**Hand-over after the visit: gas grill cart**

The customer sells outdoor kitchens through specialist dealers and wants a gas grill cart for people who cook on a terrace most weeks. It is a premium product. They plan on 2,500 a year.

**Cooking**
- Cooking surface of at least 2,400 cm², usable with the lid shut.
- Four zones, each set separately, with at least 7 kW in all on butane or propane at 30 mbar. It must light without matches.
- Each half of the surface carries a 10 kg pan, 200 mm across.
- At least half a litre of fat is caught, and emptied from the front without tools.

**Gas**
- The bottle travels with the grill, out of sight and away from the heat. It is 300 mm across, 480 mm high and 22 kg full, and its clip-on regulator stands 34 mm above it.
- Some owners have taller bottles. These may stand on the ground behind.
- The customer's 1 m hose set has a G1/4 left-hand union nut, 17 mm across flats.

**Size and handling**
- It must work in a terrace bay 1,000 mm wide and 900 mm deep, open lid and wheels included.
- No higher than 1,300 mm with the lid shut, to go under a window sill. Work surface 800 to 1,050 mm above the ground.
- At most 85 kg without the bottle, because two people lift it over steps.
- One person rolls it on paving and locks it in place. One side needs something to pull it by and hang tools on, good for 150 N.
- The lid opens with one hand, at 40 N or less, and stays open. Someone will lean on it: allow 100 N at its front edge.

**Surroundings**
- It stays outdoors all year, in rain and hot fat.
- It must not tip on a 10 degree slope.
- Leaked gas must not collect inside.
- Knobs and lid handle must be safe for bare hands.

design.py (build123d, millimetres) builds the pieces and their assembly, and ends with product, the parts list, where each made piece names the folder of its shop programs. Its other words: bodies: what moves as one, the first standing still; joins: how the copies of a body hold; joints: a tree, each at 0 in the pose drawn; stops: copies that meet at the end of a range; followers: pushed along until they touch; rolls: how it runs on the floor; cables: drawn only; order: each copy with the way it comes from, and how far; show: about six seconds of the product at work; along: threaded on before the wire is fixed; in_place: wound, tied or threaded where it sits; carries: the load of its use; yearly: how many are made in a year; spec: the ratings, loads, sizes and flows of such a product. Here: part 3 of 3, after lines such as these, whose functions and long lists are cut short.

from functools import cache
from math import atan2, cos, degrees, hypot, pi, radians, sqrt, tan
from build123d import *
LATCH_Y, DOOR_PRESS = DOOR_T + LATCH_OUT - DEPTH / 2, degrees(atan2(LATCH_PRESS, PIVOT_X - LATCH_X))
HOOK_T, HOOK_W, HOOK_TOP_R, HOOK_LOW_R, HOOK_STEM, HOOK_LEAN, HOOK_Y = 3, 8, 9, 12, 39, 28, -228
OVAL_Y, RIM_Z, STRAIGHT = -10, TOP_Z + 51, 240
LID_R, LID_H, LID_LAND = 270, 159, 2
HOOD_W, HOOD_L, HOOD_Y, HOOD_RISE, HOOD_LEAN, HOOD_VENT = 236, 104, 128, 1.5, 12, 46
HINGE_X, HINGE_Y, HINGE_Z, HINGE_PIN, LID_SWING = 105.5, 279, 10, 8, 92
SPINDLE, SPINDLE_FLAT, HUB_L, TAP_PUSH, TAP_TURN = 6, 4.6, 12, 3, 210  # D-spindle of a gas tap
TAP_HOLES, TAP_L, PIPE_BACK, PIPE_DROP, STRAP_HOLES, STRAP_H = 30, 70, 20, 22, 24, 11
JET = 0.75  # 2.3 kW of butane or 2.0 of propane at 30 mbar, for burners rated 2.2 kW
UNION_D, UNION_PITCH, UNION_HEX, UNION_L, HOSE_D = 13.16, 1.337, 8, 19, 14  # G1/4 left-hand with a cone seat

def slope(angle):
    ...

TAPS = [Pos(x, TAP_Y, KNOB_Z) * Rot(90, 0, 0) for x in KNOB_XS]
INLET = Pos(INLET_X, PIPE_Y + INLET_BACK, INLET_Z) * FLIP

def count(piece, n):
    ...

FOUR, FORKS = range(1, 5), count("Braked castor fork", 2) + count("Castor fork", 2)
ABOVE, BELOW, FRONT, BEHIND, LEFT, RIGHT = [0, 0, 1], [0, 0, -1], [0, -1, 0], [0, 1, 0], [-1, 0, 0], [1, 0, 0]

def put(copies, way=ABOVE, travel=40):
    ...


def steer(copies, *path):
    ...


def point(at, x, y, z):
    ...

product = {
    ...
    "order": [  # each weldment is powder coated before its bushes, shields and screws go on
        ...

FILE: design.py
        put("@lid"), put("Hinge pin-1", RIGHT), put("Hinge pin-2", LEFT), put(count("E-clip", 2), BEHIND),
        steer("Hook-1", (20 * slope(HOOK_LEAN), 0, 20), (40, 0, 0)),
    ],
    "show": [
        {"move": {"left door": -DOOR_PRESS, "right door": -DOOR_PRESS}, "seconds": 0.2},
        {"move": {"left door": 100, "right door": 100}, "seconds": 0.9}, {"move": {"lid": LID_SWING, "drawer": 300}, "seconds": 1.1},
        {"move": {f"push {n}": TAP_PUSH for n in FOUR}, "seconds": 0.3}, {"move": {"drawer": 0, **{f"tap {n}": 90 for n in FOUR}}, "seconds": 0.8},
        {"light": True, "seconds": 0.3},
        {"move": {f"push {n}": 0 for n in FOUR}, "seconds": 0.3},
        {"move": {"tap 1": TAP_TURN, "tap 4": 150}, "seconds": 0.8}, {"move": {"lid": 0, "left door": 0, "right door": 0}, "seconds": 1.4},
    ],
    "carries": [{"on": count("Grate rod", 2), "newtons": 100}, {"on": ["Rail-1"], "newtons": 150}],

    "spec": {
        "size": [None, None, RIM_Z + LID_H + HOOD_RISE],
        "loads": [{"joint": "lid", "newtons": 100}],  # a harder push on the open lid moves the whole cart
        "mates": [["Inlet nipple-1", "G1/4"]],
        "hot": {"Firebox-1": 250, "Lid-1": 250, **dict.fromkeys(count("Grate rod", 2), 300), **dict.fromkeys(count("Heat tent", 4) + count("Burner", 4), 450)},
        "flows": [{"of": "LPG", "bar": 0.03, "in": point(INLET, 0, 0, UNION_HEX), "out": point(at, 0, 0, 15 - TAP_L),  # in the neck, before the jet
                   "open": {f"tap {n}": 90}, "shut": {f"tap {n}": 0}, "bore": JET} for n, at in zip(FOUR, TAPS)],
    },
}
